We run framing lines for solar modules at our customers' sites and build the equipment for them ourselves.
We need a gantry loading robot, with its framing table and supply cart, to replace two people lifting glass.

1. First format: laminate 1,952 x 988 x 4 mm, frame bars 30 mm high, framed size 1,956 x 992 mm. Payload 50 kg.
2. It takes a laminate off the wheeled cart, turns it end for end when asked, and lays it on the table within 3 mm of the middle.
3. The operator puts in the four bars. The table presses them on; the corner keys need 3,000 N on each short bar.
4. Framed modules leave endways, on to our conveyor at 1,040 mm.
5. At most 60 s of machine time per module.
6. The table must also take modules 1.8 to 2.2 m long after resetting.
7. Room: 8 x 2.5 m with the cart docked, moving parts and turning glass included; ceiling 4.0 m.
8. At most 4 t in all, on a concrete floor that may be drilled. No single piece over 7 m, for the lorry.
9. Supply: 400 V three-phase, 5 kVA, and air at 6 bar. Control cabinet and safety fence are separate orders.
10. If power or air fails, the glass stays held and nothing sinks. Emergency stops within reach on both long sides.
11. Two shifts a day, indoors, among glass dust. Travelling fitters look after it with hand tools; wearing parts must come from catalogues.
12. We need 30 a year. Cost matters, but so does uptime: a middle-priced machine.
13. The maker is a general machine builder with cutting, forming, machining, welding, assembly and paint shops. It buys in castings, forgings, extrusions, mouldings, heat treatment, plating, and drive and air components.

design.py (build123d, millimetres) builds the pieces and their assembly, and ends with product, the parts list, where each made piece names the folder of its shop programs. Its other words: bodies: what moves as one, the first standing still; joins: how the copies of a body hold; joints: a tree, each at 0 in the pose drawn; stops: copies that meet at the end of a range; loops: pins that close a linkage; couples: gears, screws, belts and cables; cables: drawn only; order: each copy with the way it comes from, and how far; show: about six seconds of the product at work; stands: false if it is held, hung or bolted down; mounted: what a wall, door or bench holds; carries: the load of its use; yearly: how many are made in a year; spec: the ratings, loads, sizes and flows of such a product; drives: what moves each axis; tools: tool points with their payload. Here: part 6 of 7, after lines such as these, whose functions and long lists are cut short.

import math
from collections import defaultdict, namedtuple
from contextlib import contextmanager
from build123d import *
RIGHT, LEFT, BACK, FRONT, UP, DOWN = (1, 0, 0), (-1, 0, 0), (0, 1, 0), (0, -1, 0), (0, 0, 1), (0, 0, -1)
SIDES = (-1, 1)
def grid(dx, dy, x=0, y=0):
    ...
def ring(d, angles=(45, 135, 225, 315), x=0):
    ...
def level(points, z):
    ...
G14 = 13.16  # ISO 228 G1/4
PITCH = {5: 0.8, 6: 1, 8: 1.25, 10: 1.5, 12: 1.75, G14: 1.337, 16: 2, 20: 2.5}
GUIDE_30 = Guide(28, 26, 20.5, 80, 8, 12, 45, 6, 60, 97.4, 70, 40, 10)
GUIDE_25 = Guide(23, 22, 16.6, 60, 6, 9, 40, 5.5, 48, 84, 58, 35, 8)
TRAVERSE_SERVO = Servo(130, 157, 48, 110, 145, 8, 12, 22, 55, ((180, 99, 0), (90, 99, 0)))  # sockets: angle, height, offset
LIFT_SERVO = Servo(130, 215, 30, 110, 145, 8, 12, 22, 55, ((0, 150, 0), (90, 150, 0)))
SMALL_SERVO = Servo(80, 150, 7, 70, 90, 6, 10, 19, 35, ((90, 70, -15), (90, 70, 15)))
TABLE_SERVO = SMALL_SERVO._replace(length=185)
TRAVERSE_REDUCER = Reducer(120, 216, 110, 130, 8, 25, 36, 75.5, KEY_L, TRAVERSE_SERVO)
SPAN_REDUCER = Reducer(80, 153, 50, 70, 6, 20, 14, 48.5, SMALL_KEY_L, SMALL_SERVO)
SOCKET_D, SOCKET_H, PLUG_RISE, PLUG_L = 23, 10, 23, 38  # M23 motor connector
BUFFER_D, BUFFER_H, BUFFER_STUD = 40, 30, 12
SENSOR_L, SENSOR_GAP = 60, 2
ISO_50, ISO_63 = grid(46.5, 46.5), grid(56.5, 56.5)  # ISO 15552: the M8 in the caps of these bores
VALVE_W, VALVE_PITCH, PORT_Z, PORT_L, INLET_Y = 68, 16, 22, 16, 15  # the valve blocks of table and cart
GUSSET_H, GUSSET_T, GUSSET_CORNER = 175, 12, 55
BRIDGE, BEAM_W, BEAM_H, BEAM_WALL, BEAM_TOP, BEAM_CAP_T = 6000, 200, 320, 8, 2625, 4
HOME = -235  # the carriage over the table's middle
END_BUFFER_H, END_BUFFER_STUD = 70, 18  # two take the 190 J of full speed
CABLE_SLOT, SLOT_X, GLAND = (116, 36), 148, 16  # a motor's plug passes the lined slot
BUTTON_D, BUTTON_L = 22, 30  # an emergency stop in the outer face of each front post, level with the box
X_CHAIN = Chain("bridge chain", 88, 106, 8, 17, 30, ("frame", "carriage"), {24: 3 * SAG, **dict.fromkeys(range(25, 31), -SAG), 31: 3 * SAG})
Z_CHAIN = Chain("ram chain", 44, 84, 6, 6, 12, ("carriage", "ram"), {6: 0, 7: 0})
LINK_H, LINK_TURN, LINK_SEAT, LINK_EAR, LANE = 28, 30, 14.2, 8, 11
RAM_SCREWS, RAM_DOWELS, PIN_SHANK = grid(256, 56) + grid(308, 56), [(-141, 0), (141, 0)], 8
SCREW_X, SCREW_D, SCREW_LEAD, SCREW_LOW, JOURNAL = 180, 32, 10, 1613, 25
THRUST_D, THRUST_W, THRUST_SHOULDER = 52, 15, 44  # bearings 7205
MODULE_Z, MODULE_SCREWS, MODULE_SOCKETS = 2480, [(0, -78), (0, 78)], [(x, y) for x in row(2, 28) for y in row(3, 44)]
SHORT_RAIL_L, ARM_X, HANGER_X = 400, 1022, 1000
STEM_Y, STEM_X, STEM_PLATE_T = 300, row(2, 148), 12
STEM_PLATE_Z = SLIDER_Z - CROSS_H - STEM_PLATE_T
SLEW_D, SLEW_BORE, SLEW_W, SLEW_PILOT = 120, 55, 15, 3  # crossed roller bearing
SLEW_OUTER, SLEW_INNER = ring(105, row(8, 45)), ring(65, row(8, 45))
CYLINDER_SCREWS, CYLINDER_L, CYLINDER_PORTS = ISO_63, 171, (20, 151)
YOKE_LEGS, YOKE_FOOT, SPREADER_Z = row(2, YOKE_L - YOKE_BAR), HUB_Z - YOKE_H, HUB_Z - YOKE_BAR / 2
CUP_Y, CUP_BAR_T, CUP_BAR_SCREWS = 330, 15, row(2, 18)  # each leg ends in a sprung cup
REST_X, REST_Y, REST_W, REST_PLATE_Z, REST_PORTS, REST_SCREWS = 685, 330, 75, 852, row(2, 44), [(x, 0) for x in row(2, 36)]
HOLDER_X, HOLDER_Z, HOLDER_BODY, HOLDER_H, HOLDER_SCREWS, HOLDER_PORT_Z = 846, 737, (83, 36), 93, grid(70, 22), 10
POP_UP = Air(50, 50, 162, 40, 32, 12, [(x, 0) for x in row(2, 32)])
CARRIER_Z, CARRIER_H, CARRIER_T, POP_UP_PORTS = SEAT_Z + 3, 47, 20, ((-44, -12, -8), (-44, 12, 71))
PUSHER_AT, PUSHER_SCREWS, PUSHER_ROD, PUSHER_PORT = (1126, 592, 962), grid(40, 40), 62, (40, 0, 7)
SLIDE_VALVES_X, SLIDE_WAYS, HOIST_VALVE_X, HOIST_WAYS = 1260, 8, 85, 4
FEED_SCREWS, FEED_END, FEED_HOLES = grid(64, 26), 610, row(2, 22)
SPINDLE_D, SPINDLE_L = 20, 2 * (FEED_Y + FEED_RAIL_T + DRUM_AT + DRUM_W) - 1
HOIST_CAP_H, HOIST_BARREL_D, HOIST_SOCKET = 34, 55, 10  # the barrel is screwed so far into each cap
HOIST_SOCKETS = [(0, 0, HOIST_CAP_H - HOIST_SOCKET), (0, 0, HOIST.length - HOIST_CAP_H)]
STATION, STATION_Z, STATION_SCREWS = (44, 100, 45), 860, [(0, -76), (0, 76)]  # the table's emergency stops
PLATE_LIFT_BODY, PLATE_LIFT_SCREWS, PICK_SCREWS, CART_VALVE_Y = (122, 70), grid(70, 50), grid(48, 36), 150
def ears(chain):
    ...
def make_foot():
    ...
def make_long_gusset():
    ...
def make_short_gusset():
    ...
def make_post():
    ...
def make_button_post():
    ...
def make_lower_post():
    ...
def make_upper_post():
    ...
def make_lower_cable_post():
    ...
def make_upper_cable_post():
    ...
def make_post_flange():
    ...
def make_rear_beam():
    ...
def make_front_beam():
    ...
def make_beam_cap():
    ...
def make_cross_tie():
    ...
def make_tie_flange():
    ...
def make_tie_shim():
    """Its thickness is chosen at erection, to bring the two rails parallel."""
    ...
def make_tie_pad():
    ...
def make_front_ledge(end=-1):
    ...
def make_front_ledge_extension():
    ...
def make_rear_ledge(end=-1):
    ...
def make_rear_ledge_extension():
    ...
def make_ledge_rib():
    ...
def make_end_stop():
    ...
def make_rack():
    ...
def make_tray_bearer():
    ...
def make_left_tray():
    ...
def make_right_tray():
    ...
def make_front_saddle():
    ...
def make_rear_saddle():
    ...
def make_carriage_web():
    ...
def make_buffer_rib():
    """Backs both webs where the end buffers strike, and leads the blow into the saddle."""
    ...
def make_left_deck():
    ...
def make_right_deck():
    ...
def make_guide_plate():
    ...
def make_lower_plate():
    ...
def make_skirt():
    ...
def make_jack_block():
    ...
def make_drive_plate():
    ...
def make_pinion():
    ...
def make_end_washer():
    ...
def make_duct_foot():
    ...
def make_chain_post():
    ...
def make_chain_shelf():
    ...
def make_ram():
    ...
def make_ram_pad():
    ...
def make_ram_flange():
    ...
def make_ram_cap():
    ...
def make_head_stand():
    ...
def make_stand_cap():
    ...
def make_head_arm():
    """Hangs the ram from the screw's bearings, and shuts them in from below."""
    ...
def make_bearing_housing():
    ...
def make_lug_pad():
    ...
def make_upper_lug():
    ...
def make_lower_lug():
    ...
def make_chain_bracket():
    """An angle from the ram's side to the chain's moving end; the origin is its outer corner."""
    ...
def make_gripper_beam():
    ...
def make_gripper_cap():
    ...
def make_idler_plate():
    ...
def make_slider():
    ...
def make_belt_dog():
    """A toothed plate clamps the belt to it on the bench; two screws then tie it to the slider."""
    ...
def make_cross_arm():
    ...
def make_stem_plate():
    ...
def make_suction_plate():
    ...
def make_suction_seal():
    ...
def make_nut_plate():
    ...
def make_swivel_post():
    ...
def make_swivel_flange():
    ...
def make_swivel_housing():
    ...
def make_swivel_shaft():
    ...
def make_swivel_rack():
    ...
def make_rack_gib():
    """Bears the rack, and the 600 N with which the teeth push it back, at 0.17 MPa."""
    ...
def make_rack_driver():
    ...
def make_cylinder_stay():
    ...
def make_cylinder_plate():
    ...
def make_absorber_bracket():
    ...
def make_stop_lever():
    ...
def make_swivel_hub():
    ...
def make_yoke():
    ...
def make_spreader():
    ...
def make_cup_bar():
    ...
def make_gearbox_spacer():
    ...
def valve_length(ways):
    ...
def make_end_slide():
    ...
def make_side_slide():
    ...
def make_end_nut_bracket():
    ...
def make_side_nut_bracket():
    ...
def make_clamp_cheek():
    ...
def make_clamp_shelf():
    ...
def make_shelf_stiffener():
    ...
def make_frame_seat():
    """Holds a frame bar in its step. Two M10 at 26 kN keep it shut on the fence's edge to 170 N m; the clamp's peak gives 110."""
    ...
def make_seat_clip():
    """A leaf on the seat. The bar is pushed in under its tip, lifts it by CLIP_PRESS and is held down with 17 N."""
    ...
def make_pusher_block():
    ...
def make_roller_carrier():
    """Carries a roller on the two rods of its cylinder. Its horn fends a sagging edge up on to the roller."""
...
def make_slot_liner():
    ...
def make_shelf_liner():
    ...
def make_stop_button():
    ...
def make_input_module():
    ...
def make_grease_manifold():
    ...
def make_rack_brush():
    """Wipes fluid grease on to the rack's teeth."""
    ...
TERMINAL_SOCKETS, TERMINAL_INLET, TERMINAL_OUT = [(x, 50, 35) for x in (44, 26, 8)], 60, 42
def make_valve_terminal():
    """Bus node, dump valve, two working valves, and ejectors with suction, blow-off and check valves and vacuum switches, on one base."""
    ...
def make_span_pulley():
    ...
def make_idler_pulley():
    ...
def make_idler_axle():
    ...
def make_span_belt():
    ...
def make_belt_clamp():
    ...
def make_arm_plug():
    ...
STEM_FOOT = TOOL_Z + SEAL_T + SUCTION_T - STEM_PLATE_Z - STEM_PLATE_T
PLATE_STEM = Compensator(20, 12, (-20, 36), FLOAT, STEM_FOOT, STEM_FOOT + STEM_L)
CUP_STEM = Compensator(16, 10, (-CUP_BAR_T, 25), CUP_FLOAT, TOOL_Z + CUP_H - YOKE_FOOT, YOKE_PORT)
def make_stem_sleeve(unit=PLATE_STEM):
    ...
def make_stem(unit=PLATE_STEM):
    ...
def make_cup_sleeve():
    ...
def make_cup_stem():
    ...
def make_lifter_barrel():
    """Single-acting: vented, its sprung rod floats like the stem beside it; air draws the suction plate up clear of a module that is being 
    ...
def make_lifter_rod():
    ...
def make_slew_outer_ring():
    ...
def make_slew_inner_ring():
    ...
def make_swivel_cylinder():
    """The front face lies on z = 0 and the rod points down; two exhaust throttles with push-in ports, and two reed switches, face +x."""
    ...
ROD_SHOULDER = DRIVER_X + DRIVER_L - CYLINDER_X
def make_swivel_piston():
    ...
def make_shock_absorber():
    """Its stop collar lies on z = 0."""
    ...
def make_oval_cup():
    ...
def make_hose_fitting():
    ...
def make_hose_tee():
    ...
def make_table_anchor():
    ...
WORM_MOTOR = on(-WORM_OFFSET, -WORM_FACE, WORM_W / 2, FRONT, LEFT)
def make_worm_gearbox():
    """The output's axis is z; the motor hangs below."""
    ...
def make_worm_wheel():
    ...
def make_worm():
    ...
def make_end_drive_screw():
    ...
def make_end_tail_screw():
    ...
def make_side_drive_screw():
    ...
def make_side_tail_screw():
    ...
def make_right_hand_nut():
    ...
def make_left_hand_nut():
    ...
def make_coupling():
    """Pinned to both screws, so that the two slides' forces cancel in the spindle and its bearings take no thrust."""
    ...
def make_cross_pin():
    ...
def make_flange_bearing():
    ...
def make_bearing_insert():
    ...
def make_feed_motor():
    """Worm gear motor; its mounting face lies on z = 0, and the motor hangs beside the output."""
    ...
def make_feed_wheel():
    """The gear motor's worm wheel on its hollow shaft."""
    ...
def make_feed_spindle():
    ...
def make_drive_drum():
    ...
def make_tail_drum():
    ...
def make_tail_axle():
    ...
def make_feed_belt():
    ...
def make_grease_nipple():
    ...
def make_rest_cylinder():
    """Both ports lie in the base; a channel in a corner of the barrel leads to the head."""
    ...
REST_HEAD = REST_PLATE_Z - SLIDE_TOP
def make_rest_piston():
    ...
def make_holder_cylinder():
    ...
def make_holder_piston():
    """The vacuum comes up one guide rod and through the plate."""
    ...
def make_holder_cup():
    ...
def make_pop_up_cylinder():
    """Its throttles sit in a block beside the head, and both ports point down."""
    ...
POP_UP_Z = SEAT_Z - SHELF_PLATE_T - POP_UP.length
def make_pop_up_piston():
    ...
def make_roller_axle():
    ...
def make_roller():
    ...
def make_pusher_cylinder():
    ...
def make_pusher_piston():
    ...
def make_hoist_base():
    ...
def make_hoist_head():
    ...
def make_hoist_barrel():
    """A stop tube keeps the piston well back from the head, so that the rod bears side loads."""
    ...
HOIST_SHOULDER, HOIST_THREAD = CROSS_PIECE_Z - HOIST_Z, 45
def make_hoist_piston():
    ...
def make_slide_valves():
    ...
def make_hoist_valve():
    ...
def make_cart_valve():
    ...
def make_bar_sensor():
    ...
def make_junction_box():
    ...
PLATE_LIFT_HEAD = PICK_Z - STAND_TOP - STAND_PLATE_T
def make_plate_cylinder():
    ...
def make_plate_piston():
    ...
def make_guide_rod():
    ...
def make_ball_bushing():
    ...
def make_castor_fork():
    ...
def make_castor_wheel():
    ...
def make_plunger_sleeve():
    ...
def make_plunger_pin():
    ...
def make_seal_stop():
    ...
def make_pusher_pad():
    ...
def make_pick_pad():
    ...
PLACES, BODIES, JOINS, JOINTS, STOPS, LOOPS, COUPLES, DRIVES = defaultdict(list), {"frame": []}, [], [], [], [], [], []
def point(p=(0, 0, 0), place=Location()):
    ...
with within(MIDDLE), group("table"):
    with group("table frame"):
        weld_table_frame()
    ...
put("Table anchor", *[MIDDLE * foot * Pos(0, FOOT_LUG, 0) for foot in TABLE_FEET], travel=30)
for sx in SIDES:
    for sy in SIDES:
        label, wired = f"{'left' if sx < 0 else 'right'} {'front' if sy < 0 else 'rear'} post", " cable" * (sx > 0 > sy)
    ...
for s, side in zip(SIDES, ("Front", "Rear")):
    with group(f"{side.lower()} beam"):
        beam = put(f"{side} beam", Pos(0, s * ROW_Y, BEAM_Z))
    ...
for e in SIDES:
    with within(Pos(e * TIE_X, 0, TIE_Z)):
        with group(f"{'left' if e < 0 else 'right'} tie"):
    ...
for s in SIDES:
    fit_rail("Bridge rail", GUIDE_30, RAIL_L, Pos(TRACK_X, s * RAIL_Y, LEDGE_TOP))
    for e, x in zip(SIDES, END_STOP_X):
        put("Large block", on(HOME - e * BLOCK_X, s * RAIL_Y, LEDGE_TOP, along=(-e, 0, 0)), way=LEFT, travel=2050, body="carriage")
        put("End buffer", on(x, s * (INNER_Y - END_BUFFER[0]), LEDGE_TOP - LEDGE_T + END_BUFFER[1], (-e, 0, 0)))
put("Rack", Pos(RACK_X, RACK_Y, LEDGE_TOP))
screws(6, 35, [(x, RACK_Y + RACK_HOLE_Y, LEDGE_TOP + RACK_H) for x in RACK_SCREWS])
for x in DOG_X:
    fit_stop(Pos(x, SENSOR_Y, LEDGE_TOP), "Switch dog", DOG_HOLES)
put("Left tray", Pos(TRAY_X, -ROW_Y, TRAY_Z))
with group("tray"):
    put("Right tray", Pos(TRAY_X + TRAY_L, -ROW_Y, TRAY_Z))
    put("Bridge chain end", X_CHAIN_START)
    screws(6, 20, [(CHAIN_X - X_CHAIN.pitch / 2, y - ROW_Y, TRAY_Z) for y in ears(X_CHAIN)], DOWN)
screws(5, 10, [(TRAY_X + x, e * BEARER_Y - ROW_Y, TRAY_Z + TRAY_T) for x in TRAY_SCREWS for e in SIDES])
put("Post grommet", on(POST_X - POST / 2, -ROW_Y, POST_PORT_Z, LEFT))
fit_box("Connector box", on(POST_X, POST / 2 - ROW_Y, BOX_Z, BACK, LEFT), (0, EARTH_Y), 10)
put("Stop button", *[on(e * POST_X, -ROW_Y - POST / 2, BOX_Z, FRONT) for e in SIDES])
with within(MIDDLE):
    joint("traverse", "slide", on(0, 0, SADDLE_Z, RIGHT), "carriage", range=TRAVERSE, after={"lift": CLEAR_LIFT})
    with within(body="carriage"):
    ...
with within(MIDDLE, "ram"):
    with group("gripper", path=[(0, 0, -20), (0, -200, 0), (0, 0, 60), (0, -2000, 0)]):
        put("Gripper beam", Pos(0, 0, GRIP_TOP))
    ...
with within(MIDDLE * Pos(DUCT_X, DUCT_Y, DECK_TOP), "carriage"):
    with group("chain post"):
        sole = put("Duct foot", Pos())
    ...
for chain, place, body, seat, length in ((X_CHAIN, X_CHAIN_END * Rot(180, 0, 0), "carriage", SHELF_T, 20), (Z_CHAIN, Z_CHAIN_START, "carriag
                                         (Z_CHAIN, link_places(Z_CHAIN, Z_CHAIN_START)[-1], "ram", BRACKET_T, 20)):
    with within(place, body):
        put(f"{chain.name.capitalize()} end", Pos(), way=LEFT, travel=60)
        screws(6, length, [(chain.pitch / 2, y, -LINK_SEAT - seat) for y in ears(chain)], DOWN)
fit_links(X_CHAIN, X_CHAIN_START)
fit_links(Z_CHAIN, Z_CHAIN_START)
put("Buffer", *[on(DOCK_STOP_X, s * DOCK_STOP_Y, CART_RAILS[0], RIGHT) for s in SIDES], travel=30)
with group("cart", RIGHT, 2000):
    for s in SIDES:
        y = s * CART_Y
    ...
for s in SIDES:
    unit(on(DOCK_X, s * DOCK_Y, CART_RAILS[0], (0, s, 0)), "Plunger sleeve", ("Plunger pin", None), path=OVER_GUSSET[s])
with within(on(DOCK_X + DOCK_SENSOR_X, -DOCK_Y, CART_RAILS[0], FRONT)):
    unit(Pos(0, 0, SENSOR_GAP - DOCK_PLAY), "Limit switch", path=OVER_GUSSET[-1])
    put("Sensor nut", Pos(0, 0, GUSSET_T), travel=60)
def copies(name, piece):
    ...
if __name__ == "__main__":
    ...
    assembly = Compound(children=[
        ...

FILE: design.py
        *copies("End slide", make_end_slide()),  # End slide
        *copies("End nut bracket", make_end_nut_bracket()),  # End nut bracket
        *copies("Grease nipple", make_grease_nipple()),  # Grease nipple
        *copies("Right hand nut", make_right_hand_nut()),  # Right hand nut
        *copies("Clamp cheek", make_clamp_cheek()),  # Clamp cheek
        *copies("Rest cylinder", make_rest_cylinder()),  # Rest cylinder
        *copies("Rest piston", make_rest_piston()),  # Rest piston
        *copies("Slide valves", make_slide_valves()),  # Slide valves
        *copies("Sensor plug", make_sensor_plug()),  # Sensor plug
        *copies("Clamp shelf", make_clamp_shelf()),  # Clamp shelf
        *copies("Shelf stiffener", make_shelf_stiffener()),  # Shelf stiffener
        *copies("Frame seat", make_frame_seat()),  # Frame seat
        *copies("Seat clip", make_seat_clip()),  # Seat clip
        *copies("Seat washer", make_seat_washer()),  # Seat washer
        *copies("Pop-up cylinder", make_pop_up_cylinder()),  # Pop-up cylinder
        *copies("Pop-up piston", make_pop_up_piston()),  # Pop-up piston
        *copies("Roller carrier", make_roller_carrier()),  # Roller carrier
        *copies("Roller axle", make_roller_axle()),  # Roller axle
        *copies("Roller", make_roller()),  # Roller
        *copies("Pusher block", make_pusher_block()),  # Pusher block
        *copies("Pusher cylinder", make_pusher_cylinder()),  # Pusher cylinder
        *copies("Pusher piston", make_pusher_piston()),  # Pusher piston
        *copies("Pusher pad", make_pusher_pad()),  # Pusher pad
        *copies("Rest bracket", make_rest_bracket()),  # Rest bracket
        *copies("Holder cylinder", make_holder_cylinder()),  # Holder cylinder
        *copies("Holder piston", make_holder_piston()),  # Holder piston
        *copies("Holder cup", make_holder_cup()),  # Holder cup
        *copies("Rest block", make_rest_block()),  # Rest block
        *copies("Left hand nut", make_left_hand_nut()),  # Left hand nut
        *copies("End drive screw", make_end_drive_screw()),  # End drive screw
        *copies("Coupling", make_coupling()),  # Coupling
        *copies("Gearbox spacer", make_gearbox_spacer()),  # Gearbox spacer
        *copies("Worm gearbox", make_worm_gearbox()),  # Worm gearbox
        *copies("Worm wheel", make_worm_wheel()),  # Worm wheel
        *copies("Worm", make_worm()),  # Worm
        *copies("Table motor", make_table_motor()),  # Table motor
        *copies("Table rotor", make_table_rotor()),  # Table rotor
        *copies("Power plug", make_power_plug()),  # Power plug
        *copies("Encoder plug", make_encoder_plug()),  # Encoder plug
        *copies("End tail screw", make_end_tail_screw()),  # End tail screw
        *copies("Flange bearing", make_flange_bearing()),  # Flange bearing
        *copies("Bearing insert", make_bearing_insert()),  # Bearing insert
        *copies("Cross pin", make_cross_pin()),  # Cross pin
        *copies("Short rail", make_short_rail()),  # Short rail
        *copies("Side slide", make_side_slide()),  # Side slide
        *copies("Side nut bracket", make_side_nut_bracket()),  # Side nut bracket
        *copies("Side fence", make_side_fence()),  # Side fence
        *copies("Fence rib", make_fence_rib()),  # Fence rib
        *copies("Bar sensor", make_bar_sensor()),  # Bar sensor
        *copies("Press bar", make_press_bar()),  # Press bar
        *copies("Junction box", make_junction_box()),  # Junction box
        *copies("Cable gland", make_cable_gland()),  # Cable gland
        *copies("Side drive screw", make_side_drive_screw()),  # Side drive screw
        *copies("Side tail screw", make_side_tail_screw()),  # Side tail screw
        *copies("Ball bushing", make_ball_bushing()),  # Ball bushing
        *copies("Cradle column", make_cradle_column()),  # Cradle column
        *copies("Guide rod", make_guide_rod()),  # Guide rod
        *copies("Cradle arm", make_cradle_arm()),  # Cradle arm
        *copies("Hoist barrel", make_hoist_barrel()),  # Hoist barrel
        *copies("Hoist piston", make_hoist_piston()),  # Hoist piston
        *copies("Hoist base", make_hoist_base()),  # Hoist base
        *copies("Hoist head", make_hoist_head()),  # Hoist head
        *copies("Cross piece", make_cross_piece()),  # Cross piece
        *copies("Hoist valve", make_hoist_valve()),  # Hoist valve
        *copies("Feed rail", make_feed_rail()),  # Feed rail
        *copies("Nip guard", make_nip_guard()),  # Nip guard
        *copies("Feed bed", make_feed_bed()),  # Feed bed
        *copies("Feed motor", make_feed_motor()),  # Feed motor
        *copies("Feed wheel", make_feed_wheel()),  # Feed wheel
        *copies("Rear feed rail", make_rear_feed_rail()),  # Rear feed rail
        *copies("Feed spindle", make_feed_spindle()),  # Feed spindle
        *copies("Drive drum", make_drive_drum()),  # Drive drum
        *copies("End washer", make_end_washer()),  # End washer
        *copies("Tail axle", make_tail_axle()),  # Tail axle
        *copies("Tail drum", make_tail_drum()),  # Tail drum
        *copies("Feed belt", make_feed_belt()),  # Feed belt
        *copies("Small grommet", make_small_grommet()),  # Small grommet
        *copies("Post grommet", make_post_grommet()),  # Post grommet
        *copies("Table connector box", make_table_connector_box()),  # Table connector box
        *copies("Earth lug", make_earth_lug()),  # Earth lug
        *copies("Stop station", make_stop_station()),  # Stop station
        *copies("Stop button", make_stop_button()),  # Stop button
        *copies("Table anchor", make_table_anchor()),  # Table anchor
        *copies("Foot", make_foot()),  # Foot
        *copies("Button post", make_button_post()),  # Button post
        *copies("Long gusset", make_long_gusset()),  # Long gusset
        *copies("Short gusset", make_short_gusset()),  # Short gusset
        *copies("Post flange", make_post_flange()),  # Post flange
        *copies("Anchor", make_anchor()),  # Anchor
        *copies("Post", make_post()),  # Post
        *copies("Lower cable post", make_lower_cable_post()),  # Lower cable post
        *copies("Dock plate", make_dock_plate()),  # Dock plate
        *copies("Dock stop", make_dock_stop()),  # Dock stop
        *copies("Upper cable post", make_upper_cable_post()),  # Upper cable post
        *copies("Slot liner", make_slot_liner()),  # Slot liner
        *copies("Lower post", make_lower_post()),  # Lower post
        *copies("Upper post", make_upper_post()),  # Upper post
        *copies("Front beam", make_front_beam()),  # Front beam
        *copies("Front ledge", make_front_ledge()),  # Front ledge
        *copies("Front ledge extension", make_front_ledge_extension()),  # Front ledge extension
        *copies("Ledge rib", make_ledge_rib()),  # Ledge rib
        *copies("Tie pad", make_tie_pad()),  # Tie pad
        *copies("End stop", make_end_stop()),  # End stop
        *copies("Beam cap", make_beam_cap()),  # Beam cap
        *copies("Tray bearer", make_tray_bearer()),  # Tray bearer
        *copies("Beam grommet", make_beam_grommet()),  # Beam grommet
        *copies("Rear beam", make_rear_beam()),  # Rear beam
        *copies("Rear ledge", make_rear_ledge()),  # Rear ledge
        *copies("Rear ledge extension", make_rear_ledge_extension()),  # Rear ledge extension
        *copies("Cross tie", make_cross_tie()),  # Cross tie
        *copies("Tie flange", make_tie_flange()),  # Tie flange
        *copies("Tie shim", make_tie_shim()),  # Tie shim
        *copies("Bridge rail", make_bridge_rail()),  # Bridge rail
        *copies("Large block", make_large_block()),  # Large block
        *copies("End buffer", make_end_buffer()),  # End buffer
        *copies("Rack", make_rack()),  # Rack
        *copies("Left tray", make_left_tray()),  # Left tray
        *copies("Right tray", make_right_tray()),  # Right tray
        *copies("Bridge chain end", make_bridge_chain_end()),  # Bridge chain end
        *copies("Connector box", make_connector_box()),  # Connector box
        *copies("Lower plate", make_lower_plate()),  # Lower plate
        *copies("Carriage web", make_carriage_web()),  # Carriage web
        *copies("Guide plate", make_guide_plate()),  # Guide plate
        *copies("Skirt", make_skirt()),  # Skirt
        *copies("Front saddle", make_front_saddle()),  # Front saddle
        *copies("Rear saddle", make_rear_saddle()),  # Rear saddle
        *copies("Buffer rib", make_buffer_rib()),  # Buffer rib
        *copies("Jack block", make_jack_block()),  # Jack block
        *copies("Left deck", make_left_deck()),  # Left deck
        *copies("Right deck", make_right_deck()),  # Right deck
        *copies("Ram", make_ram()),  # Ram
        *copies("Ram flange", make_ram_flange()),  # Ram flange
        *copies("Ram pad", make_ram_pad()),  # Ram pad
        *copies("Lug pad", make_lug_pad()),  # Lug pad
        *copies("Lower lug", make_lower_lug()),  # Lower lug
        *copies("Ram cap", make_ram_cap()),  # Ram cap
        *copies("Head stand", make_head_stand()),  # Head stand
        *copies("Stand cap", make_stand_cap()),  # Stand cap
        *copies("Lift rail", make_lift_rail()),  # Lift rail
        *copies("Ball screw", make_ball_screw()),  # Ball screw
        *copies("Ball nut", make_ball_nut()),  # Ball nut
        *copies("Head arm", make_head_arm()),  # Head arm
        *copies("Thrust outer ring", make_thrust_outer_ring()),  # Thrust outer ring
        *copies("Thrust inner ring", make_thrust_inner_ring()),  # Thrust inner ring
        *copies("Locknut", make_locknut()),  # Locknut
        *copies("Bearing housing", make_bearing_housing()),  # Bearing housing
        *copies("Bevel gearbox", make_bevel_gearbox()),  # Bevel gearbox
        *copies("Bevel output", make_bevel_output()),  # Bevel output
        *copies("Bevel input", make_bevel_input()),  # Bevel input
        *copies("Lift motor", make_lift_motor()),  # Lift motor
        *copies("Lift rotor", make_lift_rotor()),  # Lift rotor
        *copies("Buffer", make_buffer()),  # Buffer
        *copies("Limit switch", make_limit_switch()),  # Limit switch
        *copies("Sensor nut", make_sensor_nut()),  # Sensor nut
        *copies("Input module", make_input_module()),  # Input module
        *copies("Grease manifold", make_grease_manifold()),  # Grease manifold
        *copies("Rack brush", make_rack_brush()),  # Rack brush
        *copies("Hose fitting", make_hose_fitting()),  # Hose fitting
        *copies("Upper lug", make_upper_lug()),  # Upper lug
        *copies("Cable clamp", make_cable_clamp()),  # Cable clamp
        *copies("Chain bracket", make_chain_bracket()),  # Chain bracket
        *copies("Valve terminal", make_valve_terminal()),  # Valve terminal
        *copies("Traverse reducer", make_traverse_reducer()),  # Traverse reducer
        *copies("Traverse sun", make_traverse_sun()),  # Traverse sun
        *copies("Traverse carrier", make_traverse_carrier()),  # Traverse carrier
        *copies("Drive plate", make_drive_plate()),  # Drive plate
        *copies("Key", make_key()),  # Key
        *copies("Pinion", make_pinion()),  # Pinion
        *copies("Traverse motor", make_traverse_motor()),  # Traverse motor
        *copies("Traverse rotor", make_traverse_rotor()),  # Traverse rotor
        *copies("Gripper beam", make_gripper_beam()),  # Gripper beam
        *copies("Span reducer", make_span_reducer()),  # Span reducer
        *copies("Span sun", make_span_sun()),  # Span sun
        *copies("Span carrier", make_span_carrier()),  # Span carrier
        *copies("Small key", make_small_key()),  # Small key
        *copies("Span pulley", make_span_pulley()),  # Span pulley
        *copies("Span motor", make_span_motor()),  # Span motor
        *copies("Span rotor", make_span_rotor()),  # Span rotor
        *copies("Idler plate", make_idler_plate()),  # Idler plate
        *copies("Washer", make_washer()),  # Washer
        *copies("Idler axle", make_idler_axle()),  # Idler axle
        *copies("Idler pulley", make_idler_pulley()),  # Idler pulley
        *copies("Swivel post", make_swivel_post()),  # Swivel post
        *copies("Nut plate", make_nut_plate()),  # Nut plate
        *copies("Swivel flange", make_swivel_flange()),  # Swivel flange
        *copies("Diamond pin", make_diamond_pin()),  # Diamond pin
        *copies("Swivel housing", make_swivel_housing()),  # Swivel housing
        *copies("Slew outer ring", make_slew_outer_ring()),  # Slew outer ring
        *copies("Slew inner ring", make_slew_inner_ring()),  # Slew inner ring
        *copies("Swivel shaft", make_swivel_shaft()),  # Swivel shaft
        *copies("Hub key", make_hub_key()),  # Hub key
        *copies("Rack gib", make_rack_gib()),  # Rack gib
        *copies("Swivel rack", make_swivel_rack()),  # Swivel rack
        *copies("Rack driver", make_rack_driver()),  # Rack driver
        *copies("Cylinder stay", make_cylinder_stay()),  # Cylinder stay
        *copies("Cylinder plate", make_cylinder_plate()),  # Cylinder plate
        *copies("Swivel cylinder", make_swivel_cylinder()),  # Swivel cylinder
        *copies("Swivel piston", make_swivel_piston()),  # Swivel piston
        *copies("Swivel hub", make_swivel_hub()),  # Swivel hub
        *copies("Stop lever", make_stop_lever()),  # Stop lever
        *copies("Spreader", make_spreader()),  # Spreader
        *copies("Absorber bracket", make_absorber_bracket()),  # Absorber bracket
        *copies("Shock absorber", make_shock_absorber()),  # Shock absorber
        *copies("Dowel", make_dowel()),  # Dowel
        *copies("Belt dog", make_belt_dog()),  # Belt dog
        *copies("Belt clamp", make_belt_clamp()),  # Belt clamp
        *copies("Span belt", make_span_belt()),  # Span belt
        *copies("Gripper cap", make_gripper_cap()),  # Gripper cap
        *copies("Slider", make_slider()),  # Slider
        *copies("Cross arm", make_cross_arm()),  # Cross arm
        *copies("Arm plug", make_arm_plug()),  # Arm plug
        *copies("Stem plate", make_stem_plate()),  # Stem plate
        *copies("Suction plate", make_suction_plate()),  # Suction plate
        *copies("Suction seal", make_suction_seal()),  # Suction seal
        *copies("Seal stop", make_seal_stop()),  # Seal stop
        *copies("Stem sleeve", make_stem_sleeve()),  # Stem sleeve
        *copies("Stem", make_stem()),  # Stem
        *copies("Lifter barrel", make_lifter_barrel()),  # Lifter barrel
        *copies("Lifter rod", make_lifter_rod()),  # Lifter rod
        *copies("Hose tee", make_hose_tee()),  # Hose tee
        *copies("Yoke", make_yoke()),  # Yoke
        *copies("Cup bar", make_cup_bar()),  # Cup bar
        *copies("Cup sleeve", make_cup_sleeve()),  # Cup sleeve
        *copies("Cup stem", make_cup_stem()),  # Cup stem
        *copies("Oval cup", make_oval_cup()),  # Oval cup
        *copies("Duct foot", make_duct_foot()),  # Duct foot
        *copies("Chain post", make_chain_post()),  # Chain post
        *copies("Chain shelf", make_chain_shelf()),  # Chain shelf
        *copies("Shelf liner", make_shelf_liner()),  # Shelf liner
        *copies("Ram chain end", make_ram_chain_end()),  # Ram chain end
        *copies("Bridge chain link", make_bridge_chain_link()),  # Bridge chain link
        *copies("Ram chain link", make_ram_chain_link()),  # Ram chain link
        *copies("Cart upright", make_cart_upright()),  # Cart upright
        *copies("Cart low rail", make_cart_low_rail()),  # Cart low rail
        *copies("Cart middle rail", make_cart_middle_rail()),  # Cart middle rail
        *copies("Cart top rail", make_cart_top_rail()),  # Cart top rail
        *copies("Wide washer", make_wide_washer()),  # Wide washer
        *copies("Castor fork", make_castor_fork()),  # Castor fork
        *copies("Castor wheel", make_castor_wheel()),  # Castor wheel
        *copies("Cart end rail", make_cart_end_rail()),  # Cart end rail
        *copies("Cart bearer", make_cart_bearer()),  # Cart bearer
        *copies("Cart bumper", make_cart_bumper()),  # Cart bumper
        *copies("Cart grip", make_cart_grip()),  # Cart grip
        *copies("Cart guide", make_cart_guide()),  # Cart guide
        *copies("Stand leg", make_stand_leg()),  # Stand leg
        *copies("Stand rail", make_stand_rail()),  # Stand rail
        *copies("Stand plate", make_stand_plate()),  # Stand plate
        *copies("Plate cylinder", make_plate_cylinder()),  # Plate cylinder
        *copies("Plate piston", make_plate_piston()),  # Plate piston
        *copies("Cart valve", make_cart_valve()),  # Cart valve
        *copies("Pick plate", make_pick_plate()),  # Pick plate
        *copies("Pick pad", make_pick_pad()),  # Pick pad
        *copies("Timber", make_timber()),  # Timber
        *copies("Coach screw", make_coach_screw()),  # Coach screw
        *copies("Plunger sleeve", make_plunger_sleeve()),  # Plunger sleeve
        *copies("Plunger pin", make_plunger_pin()),  # Plunger pin

        *copies("Bolt M8x40", make_bolt(8, 40)),  # Bolt M8x40
        *copies("Bolt M16x30", make_bolt(16, 30)),  # Bolt M16x30
        *copies("Nut M8", make_nut(8)),  # Nut M8
        *copies("Nut M16", make_nut(16)),  # Nut M16
        *copies("Nut M20", make_nut(20)),  # Nut M20
        *copies("Screw M5x10", make_screw(5, 10)),  # Screw M5x10
        *copies("Screw M5x12", make_screw(5, 12)),  # Screw M5x12
        *copies("Screw M5x16", make_screw(5, 16)),  # Screw M5x16
        *copies("Screw M5x20", make_screw(5, 20)),  # Screw M5x20
        *copies("Screw M5x25", make_screw(5, 25)),  # Screw M5x25
        *copies("Screw M5x30", make_screw(5, 30)),  # Screw M5x30
        *copies("Screw M5x40", make_screw(5, 40)),  # Screw M5x40
        *copies("Screw M5x55", make_screw(5, 55)),  # Screw M5x55
        *copies("Screw M6x8", make_screw(6, 8)),  # Screw M6x8
        *copies("Screw M6x10", make_screw(6, 10)),  # Screw M6x10
        *copies("Screw M6x16", make_screw(6, 16)),  # Screw M6x16
        *copies("Screw M6x20", make_screw(6, 20)),  # Screw M6x20
        *copies("Screw M6x22", make_screw(6, 22)),  # Screw M6x22
        *copies("Screw M6x25", make_screw(6, 25)),  # Screw M6x25
        *copies("Screw M6x35", make_screw(6, 35)),  # Screw M6x35
        *copies("Screw M6x55", make_screw(6, 55)),  # Screw M6x55
        *copies("Screw M6x60", make_screw(6, 60)),  # Screw M6x60
        *copies("Screw M8x20", make_screw(8, 20)),  # Screw M8x20
        *copies("Screw M8x22", make_screw(8, 22)),  # Screw M8x22
        *copies("Screw M8x25", make_screw(8, 25)),  # Screw M8x25
        *copies("Screw M8x30", make_screw(8, 30)),  # Screw M8x30
        *copies("Screw M8x35", make_screw(8, 35)),  # Screw M8x35
        *copies("Screw M8x40", make_screw(8, 40)),  # Screw M8x40
        *copies("Screw M8x45", make_screw(8, 45)),  # Screw M8x45
        *copies("Screw M8x60", make_screw(8, 60)),  # Screw M8x60
        *copies("Screw M8x80", make_screw(8, 80)),  # Screw M8x80
        *copies("Screw M8x110", make_screw(8, 110)),  # Screw M8x110
        *copies("Screw M10x25", make_screw(10, 25)),  # Screw M10x25
        *copies("Screw M10x30", make_screw(10, 30)),  # Screw M10x30
        *copies("Screw M10x35", make_screw(10, 35)),  # Screw M10x35
        *copies("Screw M10x40", make_screw(10, 40)),  # Screw M10x40
        *copies("Screw M10x55", make_screw(10, 55)),  # Screw M10x55
        *copies("Screw M10x60", make_screw(10, 60)),  # Screw M10x60
        *copies("Screw M10x90", make_screw(10, 90)),  # Screw M10x90
        *copies("Screw M12x40", make_screw(12, 40)),  # Screw M12x40
        *copies("Stud M20x100", make_stud(20, 100)),  # Stud M20x100
        *copies("Stud M20x250", make_stud(20, 250)),  # Stud M20x250
        *copies("Sunk screw M5x20", make_sunk_screw(5, 20)),  # Sunk screw M5x20
        *copies("Sunk screw M5x30", make_sunk_screw(5, 30)),  # Sunk screw M5x30
        *copies("Sunk screw M6x25", make_sunk_screw(6, 25)),  # Sunk screw M6x25
        *copies("Sunk screw M8x20", make_sunk_screw(8, 20)),  # Sunk screw M8x20
        *copies("Sunk screw M8x25", make_sunk_screw(8, 25)),  # Sunk screw M8x25
        *copies("Sunk screw M8x35", make_sunk_screw(8, 35)),  # Sunk screw M8x35
    ])

STEEL, ALUMINIUM, EXTRUSION, ACETAL = "mild steel S235", "aluminium 6061-T6", "aluminium 6063-T6", "acetal (POM)"
RED, NAVY, BLUE, GREEN, CREAM, PALE, BLACK = (f"{colour} paint" for colour in ("#c8102e", "#0b0f52", "#135fae", "#10b060", "#d9e0cc", "#e4e6e4", "#101216"))
SILVER, ZINC, YELLOW = "anodised aluminium", "zinc steel", "#d4dc3a"


def made(material, finish, *names):
    return {name: {"folder": name.lower().replace(" ", "_"), "material": material, "finish": finish} for name in names}


def bought(name, material, finish, grams, *threads):
    return {"bought": name, "material": material, "finish": finish, "grams": grams, **({"threads": sum(threads, [])} if threads else {})}


def thread(d, points, way, length, pitch=None, male=False, place=Location()):
    return [{"male": male, "d": d, "pitch": pitch or PITCH[d], "from": point(p, place), "to": point(Vector(p) + Vector(way) * length, place)} for p in points]


def stud(d, z, length, pitch=None):
    return thread(d, [(0, 0, z)], UP, length, pitch, male=True)


def motor_threads(servo, place):
    return thread(servo.screw, level(ring(servo.circle), 0), DOWN, 2 * servo.screw, place=place)


def servo_pieces(name, servo, title, finish, grams):
    sockets = [thread(SOCKET_D, [(0, 0, 0)], UP, SOCKET_H, 1, True, place) for place in socket_places(servo)]
    return {f"{name} motor": bought(title, "aluminium", finish, 0.75 * grams, *sockets), f"{name} rotor": bought(title, "steel", "bright steel", 0.25 * grams)}


def reducer_pieces(name, gearing, title, grams):
    return {f"{name} reducer": bought(title, "aluminium", PALE, 0.6 * grams, motor_threads(gearing.servo, Pos(0, 0, gearing.length)), thread(gearing.screw, level(ring(gearing.circle), 0), UP, 17)),
            f"{name} sun": bought(title, "hardened steel", "ground steel", 0.1 * grams),
            f"{name} carrier": bought(title, "hardened steel", "ground steel", 0.3 * grams, thread(8, [(0, 0, -gearing.reach)], UP, 16))}


def block_threads(guide):
    return thread(guide.screw, level(grid(guide.holes, guide.holes), guide.height), DOWN, guide.deep)


def valve_piece(ways, title, grams):
    return bought(title, "aluminium", "#a3bfa6 paint", grams, thread(12, [(-valve_length(ways) / 2, INLET_Y, PORT_Z)], LEFT, 8, 1, True))


def chain_pieces(chain, title, grams):
    inserts = thread(6, [(chain.pitch / 2, y, -LINK_SEAT) for y in ears(chain)], UP, 2 * LINK_SEAT)
    return {f"{chain.name.capitalize()} link": bought(title, "PA6-GF30", "black plastic", grams), f"{chain.name.capitalize()} end": bought(title, "PA6-GF30", "black plastic", 1.3 * grams, inserts)}


STANDARDS = {"Screw": "ISO4762", "Sunk screw": "ISO10642", "Bolt": "ISO4017", "Stud": "ROD", "Nut": "ISO4032"}
RAIL_30, RAIL_25 = "profile rail and carriage 30, standard, 38.7 kN", "profile rail and carriage 25, standard, 26.5 kN"
BALL_SCREW, THRUST = "ball screw and nut 32 x 10, thread 1372 long, 47.1 kN", "angular contact ball bearing 7205 B 2RS, 25 x 52 x 15"
BEVEL, WORM = "spiral bevel gearbox 1:1, hollow output 20, 40 N m", "worm gearbox 75, 10:1, hollow output 20"
SLEW, CYLINDER = "bolted crossed roller bearing 55 x 120 x 15, static 29.5 kN", "compact air cylinder 63 x 100, long rod, two exhaust throttles, two reed switches, 1870 N at 6 bar"
STEM, IDLER = "vacuum level compensator M20 x 1.5, sprung, stroke 50, G1/4", "toothed idler HTD 5M, 48 teeth, on ball bearings with stud M12"
SHORT_STEM = "vacuum level compensator M16 x 1, sprung, non-rotating, stroke 25, G1/4"
LIFTER = "single-acting air cylinder 20 x 50, spring extended, long rod 12, nose M20 x 1.5, 120 N at 6 bar"
TERMINAL_BOX = "connector box IP54 with split gland plate, terminal rail, earth stud, sockets and air inlet"
RIGHT_HAND, LEFT_HAND = "lead screw and nut Tr30 x 6, right-hand, ends turned to 20", "lead screw and nut Tr30 x 6, left-hand, ends turned to 20"
PILLOW, FEED = "oval flanged bearing unit UCFL204, shaft 20", "worm gear motor 400 V 120 W, 90 rpm, hollow output 20"
REST_UNIT, POP_UP_UNIT = "twin-rod air cylinder 63 x 75 with head plate, 1870 N at 6 bar", "twin-rod air cylinder 50 x 50 with throttles, 1175 N at 6 bar"
HOLDER_UNIT, PLATE_UNIT = "guided air cylinder 20 x 40 with a vacuum way through one rod, 188 N at 6 bar", "guided air cylinder 50 x 150, 1175 N at 6 bar"
PUSHER_UNIT, HOIST_UNIT = "single-acting compact air cylinder 40 x 25, spring return, 750 N at 6 bar", "air cylinder 50 x 80 with stop tube, rod end M16, 1175 N at 6 bar"
ROLLER = "polyurethane roller 60 x 30 on ball bearings with stud M12"
PLUNGER = "spring plunger M16 x 1.5, round nose 8, stroke 7, 40 to 60 N"
TAIL, CASTOR = "flanged conveyor idler roller 90 x 64 on ball bearings with stud M12", "swivel castor 100 x 32, stem M12 x 25, 80 kg"
VACUUM_WAYS = ((HOME + HANGER_X + STEM_X[0], STEM_Y, STEM_PLATE_Z + STEM_PLATE_T, PLATE_STEM), (HOME + YOKE_LEGS[1], CUP_Y, YOKE_FOOT, CUP_STEM))
AXES = ("traverse", "lift", "swivel", "span", "end clamp", "side clamp", "conveyor", "feed drum", "cart plate")

product = {
    "name": "Gantry loading robot",
    "yearly": 30,
    "pieces": {
        **made(STEEL, RED, "Foot", "Long gusset", "Short gusset", "Post flange", "Beam cap", "Tie flange", "Ledge rib", "Ram cap", "Tie pad", "Dock plate", "End stop",
               "Ram flange", "Stand cap", "Post", "Button post", "Lower post", "Upper post", "Lower cable post", "Upper cable post", "Front beam", "Rear beam", "Cross tie",
               "Front ledge", "Rear ledge", "Front ledge extension", "Rear ledge extension", "Dock stop", "Tray bearer", "Left tray", "Right tray", "Ram", "Head stand", "Lug pad", "Lower lug"),
        **made("steel C45", "bright steel", "Swivel shaft"),
        **made(STEEL, ZINC, "Stop block", "Switch dog", "Cylinder plate", "Idler plate", "Upper lug", "Chain bracket", "Tie shim", "Cross piece"),
        **made("phosphor bronze", "bronze", "Rack gib"),
        **made("stainless spring steel 301", "stainless steel", "Seat clip"),
        **made(STEEL, NAVY, "Front saddle", "Rear saddle", "Guide plate", "Carriage web", "Right deck", "Left deck", "Lower plate", "Skirt", "Jack block", "Buffer rib"),
        **made(ALUMINIUM, SILVER, "Drive plate", "Gripper cap", "Stem plate", "Stop lever", "Stand plate", "Pick plate", "Clamp shelf", "End nut bracket",
               "Side nut bracket", "Slider", "Belt dog", "Swivel housing", "Rack driver", "Cylinder stay", "Feed rail", "Rear feed rail", "Absorber bracket",
               "Nip guard", "Feed bed", "Roller carrier", "Cradle arm", "Cradle column"),
        **made("case-hardening steel 16MnCr5", "ground steel", "Pinion"),
        **made("free-cutting steel 11SMnPb30", ZINC, "End washer"),
        **made(STEEL, PALE, "Duct foot", "Chain shelf", "Chain post"),
        **made(STEEL, "bright steel", "Ram pad"),
        **made("structural steel S355", ZINC, "Head arm"),
        **made(STEEL, BLUE, "Bearing housing"),
        **made(EXTRUSION, SILVER, "Gripper beam", "Cross arm", "Shelf stiffener", "Cart upright", "Cart low rail", "Cart middle rail", "Cart top rail", "Cart end rail",
               "Cart bearer", "Stand leg", "Stand rail"),
        **made(STEEL, CREAM, "End slide", "Table beam", "Apron beam", "Table cross beam", "Table sill", "Apron sill", "Outrigger", "Table spine", "Table leg",
               "Top tube cap", "Sill cap", "Foot pad", "Table pad", "Front panel", "Rear panel", "Drive pad", "Stop post", "End rail pad", "Hoist shelf", "Bush plate", "Rest bracket"),
        **made(ALUMINIUM, YELLOW + " paint", "Suction plate", "Frame seat", "Pusher block"),
        "Suction seal": bought("self-adhesive foam rubber strip, 10 wide and 15 thick, 525 long", "foam", "black rubber", 12),
        **made(STEEL, BLACK, "Nut plate", "Swivel flange", "Swivel post", "Yoke", "Cup bar", "Gearbox spacer"),
        **made(ALUMINIUM, BLACK, "Swivel hub", "Spreader"),
        **made(ALUMINIUM, CREAM, "Side slide", "Side fence", "Fence rib", "Clamp cheek", "Press bar"),
        **made(ACETAL, YELLOW + " plastic", "Cart guide"),
        **made(ACETAL, "black plastic", "Rest block", "Cart bumper", "Cart grip"),
        **made("pine", "oak", "Timber"),
        **{name: {"bought": f"{STANDARDS[kind]} {size}"} for name in PLACES for kind, _, size in [name.rpartition(" ")] if kind in STANDARDS and size[0] == "M"},
        **servo_pieces("Traverse", TRAVERSE_SERVO, "AC servo motor 130, 400 V 1 kW, 3.2 N m, 3000 rpm, 17-bit absolute encoder", BLUE, 6500),
        **servo_pieces("Lift", LIFT_SERVO, "AC servo motor 130, 400 V 1.5 kW, 7.2 N m, 2000 rpm, 24 V brake 12 N m, 17-bit absolute encoder", BLUE, 10000),
        **servo_pieces("Span", SMALL_SERVO, "AC servo motor 80, 400 V 750 W, 2.4 N m, 3000 rpm, 17-bit absolute encoder", NAVY, 2900),
        **servo_pieces("Table", TABLE_SERVO, "AC servo motor 80, long, 400 V 750 W, 2.4 N m, 3000 rpm, absolute encoder", BLACK, 3500),
        **reducer_pieces("Traverse", TRAVERSE_REDUCER, "planetary reducer 120, 10:1, 105 N m", 8500),
        **reducer_pieces("Span", SPAN_REDUCER, "planetary reducer 80, 10:1, 38 N m", 2800),
        **chain_pieces(X_CHAIN, "energy chain 28 x 106, pitch 88, bend radius 125, end brackets with strain relief", 85),
        **chain_pieces(Z_CHAIN, "energy chain 28 x 84, pitch 44, bend radius 63, end brackets with strain relief", 40),
        "Power plug": bought("M23 angled power plug, keyed, 6 poles, 630 V 28 A", "zinc", "black plastic", 130, thread(SOCKET_D, [(0, 0, 0)], UP, SOCKET_H, 1)),
        "Encoder plug": bought("M23 angled signal plug, keyed, 12 poles", "zinc", "black plastic", 110, thread(SOCKET_D, [(0, 0, 0)], UP, SOCKET_H, 1)),
        "Sensor plug": bought("moulded M12 cordset end, A-coded, 8 pins, 24 V 2 A", "brass", "black plastic", 20, thread(12, [(0, 0, 0)], UP, 8, 1)),
        "Wide washer": bought("large washer ISO 7093, 8.4 x 24 x 2", "steel", ZINC, 6),
        "Small key": bought("parallel key DIN 6885 A 6 x 6 x 20", "steel C45", "bright steel", 5),
        "Dowel": {"bought": "ISO2338 10x40"},
        "Diamond pin": bought("relieved locating pin, head 10 x 25, shank 8 with thread M8, hardened and ground", "hardened steel", "ground steel", 20, stud(PIN_SHANK, -10, 12)),
        "Key": bought("parallel key DIN 6885 A 8 x 7 x 36", "steel C45", "bright steel", 15),
        "Hub key": bought("parallel key DIN 6885 A 8 x 7 x 50", "steel C45", "bright steel", 21),
        "Cross pin": bought("spring pin ISO 8752 8 x 36", "spring steel", "blackened steel", 8),
        "Rack": bought("gear rack module 2, eight lengths 24 x 24 x 503, drilled, teeth hardened and ground", "hardened steel", "ground steel", 16400),
        "Swivel rack": bought("gear rack module 2, 24 x 24, cut to 364 and drilled twice", "steel C45", "bright steel", 1490),
        "Rack brush": bought("lubricating brush 14, G1/4", "brass", "brass", 25, stud(G14, -6.5, 6.5)),
        "Table anchor": bought("wedge floor anchor M12 with nut and washer", "steel", ZINC, 45),
        "Cable gland": bought("cable gland M16 x 1.5 for cables of 4.5 to 10", "brass", "nickel", 25, stud(GLAND, -BEAM_WALL, BEAM_WALL, 1.5)),
        "Anchor": bought("resin floor anchor M20 with nut and washer", "steel", ZINC, 220),
        "Coach screw": bought("coach screw DIN 571 8 x 80", "steel", ZINC, 28, stud(8, -80, 50, -3.6)),
        "Post grommet": bought("rubber grommet, hole 100, wall 6", "rubber", "black rubber", 25),
        "Beam grommet": bought("rubber grommet, hole 100, wall 8", "rubber", "black rubber", 28),
        "Small grommet": bought("rubber grommet, hole 50, wall 6", "rubber", "black rubber", 12),
        "Bridge rail": bought(RAIL_30, "bearing steel", "ground steel", 19900),  # two lengths, ground to butt, are drawn as one
        "Large block": bought(RAIL_30, "bearing steel", "ground steel", 880, block_threads(GUIDE_30)),
        "Lift rail": bought(RAIL_25, "bearing steel", "ground steel", 3470),
        "Short rail": bought(RAIL_25, "bearing steel", "ground steel", 1280),
        "End rail": bought(RAIL_25, "bearing steel", "ground steel", 3790),
        "Small block": bought(RAIL_25, "bearing steel", "ground steel", 510, block_threads(GUIDE_25)),
        "End buffer": bought("cellular polyurethane buffer 70 x 70 on a steel plate with stud M12, 400 J", "steel", "black rubber", 260, stud(12, -END_BUFFER_STUD, END_BUFFER_STUD)),
        "Pusher pad": bought("polyurethane pad 32 x 14 on a steel plate with stud M8", "steel", YELLOW + " rubber", 28, stud(8, -14, 14)),
        "Buffer": bought("polyurethane stop buffer 40 x 30 on a steel plate with stud M8", "steel", "black rubber", 70, stud(8, -BUFFER_STUD, BUFFER_STUD)),
        "Limit switch": bought("inductive proximity sensor M12 x 1, 24 V, range 4 mm", "brass", "nickel", 30, stud(12, 0, SENSOR_L - 8, 1)),
        "Bevel gearbox": bought(BEVEL, "aluminium", BLUE, 3600, motor_threads(LIFT_SERVO, BEVEL_MOTOR)),
        "Bevel output": bought(BEVEL, "hardened steel", "ground steel", 600),
        "Bevel input": bought(BEVEL, "hardened steel", "ground steel", 850),
        "Ball screw": bought(BALL_SCREW, "bearing steel", "blackened steel", 8200, stud(JOURNAL, 2 * THRUST_W - 3, 17, 1.5)),
        "Ball nut": bought(BALL_SCREW, "bearing steel", "grey steel", 935),
        "Thrust inner ring": bought(THRUST, "bearing steel", "ground steel", 60),
        "Thrust outer ring": bought(THRUST, "bearing steel", "ground steel", 70),
        "Locknut": bought("self-locking shaft nut M25 x 1.5", "steel", "blackened steel", 48, thread(JOURNAL, [(0, 0, 0)], UP, 10, 1.5)),
        "Cable clamp": bought("cable clamp with elastomer insert, for five cables of 4 to 12", "PA6", "black plastic", 15),
        "Connector box": bought(TERMINAL_BOX, "steel", "light grey paint", 4400),
        "Table connector box": bought(TERMINAL_BOX, "steel", "light grey paint", 4400),
        "Stop station": bought("slim enclosure IP65 for one button 22, with cable gland", "PC", "yellow plastic", 80, thread(BUTTON_D, [(0, 0, STATION[2])], DOWN, 3, 1)),
        "Stop button": bought("emergency stop button 22, mushroom 40, two opening contacts, 24 V, M12 plug", "PA6", "red plastic", 60, stud(BUTTON_D, -12, 12, 1)),
        "Input module": bought("fieldbus input module IP67, 24 V, four inputs M12", "PA6", "dark grey plastic", 280, thread(12, level(MODULE_SOCKETS, 20), UP, 8, 1, True)),
        "Grease manifold": bought("grease manifold, four metered outlets", "brass", "brass", 380),
        "Valve terminal": bought("valve terminal 24 V with bus node, monitored safety dump and soft-start valve, 5/2 valve, bistable 3/2 valve behind a check valve and a hand vent, six compact ejectors, each with suction valve (normally open), blow-off valve (normally closed), check valve and vacuum switch",
                                 "aluminium", SILVER, 1900, thread(12, TERMINAL_SOCKETS, BACK, 8, 1, True)),
        "Span pulley": bought("timing pulley HTD 5M, 48 teeth, 15 mm belt, bore 20, keyway", "aluminium", SILVER, 290),
        "Idler axle": bought(IDLER, "steel", ZINC, 170, stud(12, -12, 12)),
        "Idler pulley": bought(IDLER, "aluminium", SILVER, 260),
        "Span belt": bought("timing belt HTD 5M, 15 wide, 6040 long, steel cord", "rubber", "black rubber", 370),
        "Arm plug": bought("tube plug 100 x 90", "LDPE", "grey plastic", 50),
        "Post plug": bought("tube plug 60 x 60", "LDPE", "grey plastic", 20),
        "Stem sleeve": bought(STEM, "brass", "nickel", 90, stud(20, PLATE_STEM.sleeve[0], -PLATE_STEM.sleeve[0], 1.5)),
        "Stem": bought(STEM, "stainless steel", "bright steel", 320, stud(G14, STEM_FOOT - 7, 7)),
        "Cup sleeve": bought(SHORT_STEM, "steel", "blackened steel", 45, stud(16, -CUP_BAR_T, CUP_BAR_T, 1)),
        "Cup stem": bought(SHORT_STEM, "steel", "blackened steel", 75, stud(G14, CUP_STEM.foot - 7, 7)),
        "Lifter barrel": bought(LIFTER, "aluminium", SILVER, 110, stud(20, -20, 20, 1.5)),
        "Lifter rod": bought(LIFTER, "stainless steel", "bright steel", 345, stud(G14, STEM_FOOT - 7, 7)),
        "Slew outer ring": bought(SLEW, "bearing steel", "ground steel", 631),
        "Slew inner ring": bought(SLEW, "bearing steel", "ground steel", 369, thread(5, level(SLEW_INNER, 0), UP, SLEW_W)),
        "Swivel cylinder": bought(CYLINDER, "aluminium", BLACK, 1455, thread(8, level(CYLINDER_SCREWS, 0), UP, 18)),
        "Swivel piston": bought(CYLINDER, "chromed steel C45", "chrome", 590, stud(16, ROD_SHOULDER - 24, 24, 1.5)),
        "Shock absorber": bought("hydraulic shock absorber M20 x 1.5 with stop collar and lock nut, 25 J", "steel", BLACK, 170, stud(20, 10, 75, 1.5)),
        "Oval cup": bought("oval vacuum suction cup 180 x 35, nitrile on an aluminium plate, G1/4 female, 270 N at 0.6 bar", "aluminium", "black rubber", 180, thread(G14, [(0, 0, 0)], DOWN, 10)),
        "Hose tee": bought("push-in run tee G1/4 for hose 6", "brass", "nickel", 30, stud(G14, -6.5, 6.5)),
        "Hose fitting": bought("push-in fitting G1/4 for hose 6", "brass", "nickel", 18, stud(G14, -6.5, 6.5)),
        "Levelling foot": bought("levelling foot M16 x 80, base 80 with anchor lug, lock nut, 800 kg", "steel", ZINC, 520, stud(16, 42, 73)),
        "Worm gearbox": bought(WORM, "aluminium", GREEN, 5600, motor_threads(TABLE_SERVO, WORM_MOTOR)),
        "Worm wheel": bought(WORM, "bronze", "bronze", 2700),
        "Worm": bought(WORM, "hardened steel", "ground steel", 700),
        "End drive screw": bought(RIGHT_HAND, "steel C45", "bright steel", 7800),
        "Side drive screw": bought(RIGHT_HAND, "steel C45", "bright steel", 4350),
        "Right hand nut": bought(RIGHT_HAND, "bronze", "bronze", 490),
        "End tail screw": bought(LEFT_HAND, "steel C45", "bright steel", 7600),
        "Side tail screw": bought(LEFT_HAND, "steel C45", "bright steel", 4150),
        "Left hand nut": bought(LEFT_HAND, "bronze", "bronze", 490),
        "Coupling": bought("rigid sleeve coupling, bore 20, two cross holes 8", "steel", "blackened steel", 440),
        "Flange bearing": bought(PILLOW, "cast iron", "grey paint", 320),
        "Bearing insert": bought(PILLOW, "bearing steel", "ground steel", 130),
        "Feed motor": bought(FEED, "aluminium", GREEN, 4800, thread(5, level(FEED_SCREWS, 0), DOWN, 18)),
        "Feed wheel": bought(FEED, "bronze", "bronze", 850),
        "Feed spindle": bought("keyed shaft 20 x 443 with key 6 x 6, ends tapped M8", "steel C45", "bright steel", 1130, *[thread(8, [(0, 0, s * SPINDLE_L / 2)], (0, 0, -s), 16) for s in SIDES]),
        "Drive drum": bought("flanged conveyor drive roller 90 x 64 with hub, bore 20 with keyway", "aluminium", "#9fd0ad plastic", 800),
        "Tail axle": bought(TAIL, "steel", ZINC, 200, stud(12, -12, 12)),
        "Tail drum": bought(TAIL, "aluminium", "#9fd0ad plastic", 800),
        "Feed belt": bought("elastic conveyor belt 60 x 2, 2385 long, fitted with 3% of stretch", "rubber", "#9fd0ad rubber", 350),
        "Grease nipple": bought("grease nipple DIN 71412 A, G1/4", "steel", ZINC, 12, stud(G14, -6.5, 6.5)),
        "Rest cylinder": bought(REST_UNIT, "aluminium", BLACK, 1650, thread(8, level(ISO_63, 0), UP, 17)),
        "Rest piston": bought(REST_UNIT, "steel C45", "blackened steel", 850, thread(8, level(REST_SCREWS, REST_HEAD), DOWN, 12)),
        "Holder cylinder": bought(HOLDER_UNIT, "aluminium", "#9fb2ae paint", 490, thread(6, level(HOLDER_SCREWS, 0), UP, 12)),
        "Holder piston": bought(HOLDER_UNIT, "steel C45", "#1d4f48 paint", 340, thread(6, [(0, 0, HOLDER_H)], DOWN, 7)),
        "Holder cup": bought("oval vacuum suction cup 110 x 40, nitrile on an aluminium plate, hollow screw M6, 170 N at 0.6 bar", "aluminium", "#1d4f48 rubber", 80, stud(6, -6, 6)),
        "Pop-up cylinder": bought(POP_UP_UNIT, "aluminium", BLACK, 1300, thread(8, level(ISO_50, POP_UP.length), DOWN, 17)),
        "Pop-up piston": bought(POP_UP_UNIT, "chromed steel C45", "chrome", 400, thread(6, level(POP_UP.rods, CARRIER_Z - POP_UP_Z), DOWN, 15)),
        "Roller axle": bought(ROLLER, "steel", ZINC, 110, stud(12, -12, 12)),
        "Roller": bought(ROLLER, "TPU", YELLOW + " plastic", 90),
        "Pusher cylinder": bought(PUSHER_UNIT, "aluminium", SILVER, 270, thread(5, level(PUSHER_SCREWS, 0), UP, 12)),
        "Pusher piston": bought(PUSHER_UNIT, "chromed steel C45", "chrome", 110, thread(8, [(0, 0, PUSHER_ROD)], DOWN, 16)),
        "Hoist barrel": bought(HOIST_UNIT, "aluminium", "#b9cdb0 paint", 380, thread(HOIST_BARREL_D, HOIST_SOCKETS, UP, HOIST_SOCKET, 1.5, True)),
        "Hoist base": bought(HOIST_UNIT, "aluminium", BLACK, 300, thread(8, level(ISO_50, 0), UP, 13), thread(HOIST_BARREL_D, HOIST_SOCKETS[:1], UP, HOIST_SOCKET, 1.5)),
        "Hoist head": bought(HOIST_UNIT, "aluminium", BLACK, 280, thread(HOIST_BARREL_D, HOIST_SOCKETS[1:], UP, HOIST_SOCKET, 1.5)),
        "Hoist piston": bought(HOIST_UNIT, "chromed steel C45", "chrome", 780, stud(16, HOIST_SHOULDER, HOIST_THREAD)),
        "Plate cylinder": bought(PLATE_UNIT, "aluminium", "#7fa79f paint", 3300, thread(8, level(PLATE_LIFT_SCREWS, 0), UP, 17)),
        "Plate piston": bought(PLATE_UNIT, "chromed steel C45", "chrome", 1700, thread(8, level(PICK_SCREWS, PLATE_LIFT_HEAD), DOWN, 12)),
        "Guide rod": bought("hardened and ground linear shaft 20 h6 x 470, one end tapped M8", "hardened steel", "ground steel", 1150, thread(8, [(0, 0, 0)], DOWN, 20)),
        "Ball bushing": bought("flanged linear ball bushing LMF20LUU, 20 x 32 x 80", "bearing steel", "ground steel", 260),
        "Slide valves": valve_piece(SLIDE_WAYS, "valve terminal 24 V with bus node, three 5/3 valves, vented centre, on piloted double check spacers with hand vents, a 3/2 valve and a compact ejector with suction valve (normally open), blow-off valve (normally closed), check valve and vacuum switch", 1400),
        "Hoist valve": valve_piece(HOIST_WAYS, "5/3 solenoid valve 24 V, vented centre, on a piloted double check spacer with hand vent, a regulator spacer set to 3 bar and a manifold with eight throttled ports", 800),
        "Cart valve": valve_piece(1, "5/3 solenoid valve 24 V, vented centre, on a piloted double check spacer with hand vent and a base with two throttled ports", 320),
        "Bar sensor": bought("diffuse photoelectric sensor 24 V, range 100 mm, with lug", "PBT", "black plastic", 60),
        "Junction box": bought("junction box IP65 with terminals and three glands", "PC", "#aebcbc plastic", 240),
        "Castor fork": bought(CASTOR, "zinc steel", ZINC, 240, stud(12, 0, 25)),
        "Castor wheel": bought(CASTOR, "PA6", "#9a4a28 plastic", 230),
        "Plunger sleeve": bought(PLUNGER, "steel", "blackened steel", 50, stud(16, 0, GUSSET_T, 1.5)),
        "Plunger pin": bought(PLUNGER, "hardened steel", "blackened steel", 12),
        "Washer": {"bought": "ISO7089 M8"},
        "Seat washer": {"bought": "ISO7089 M10"},
        "Sensor nut": bought("thin lock nut M12 x 1", "brass", "nickel", 4, thread(12, [(0, 0, 0)], UP, 4, 1)),
        "Belt clamp": bought("toothed clamp plate for HTD 5M belt, 15 wide", "aluminium", SILVER, 28),
        "Earth lug": bought("ring terminal M6 for 6 mm2 with toothed contact washer", "copper", "nickel", 5),
        "Slot liner": bought("rubber edge protection profile, 275 long", "rubber", "black rubber", 13),
        "Shelf liner": bought("rubber edge protection profile, 220 long", "rubber", "black rubber", 6),
        "Seal stop": bought("self-adhesive polyurethane pad 20 x 10", "rubber", YELLOW + " rubber", 3),
        "Pick pad": bought("self-adhesive polyurethane pad 32 x 14", "rubber", YELLOW + " rubber", 11),
    },
    "bodies": BODIES,
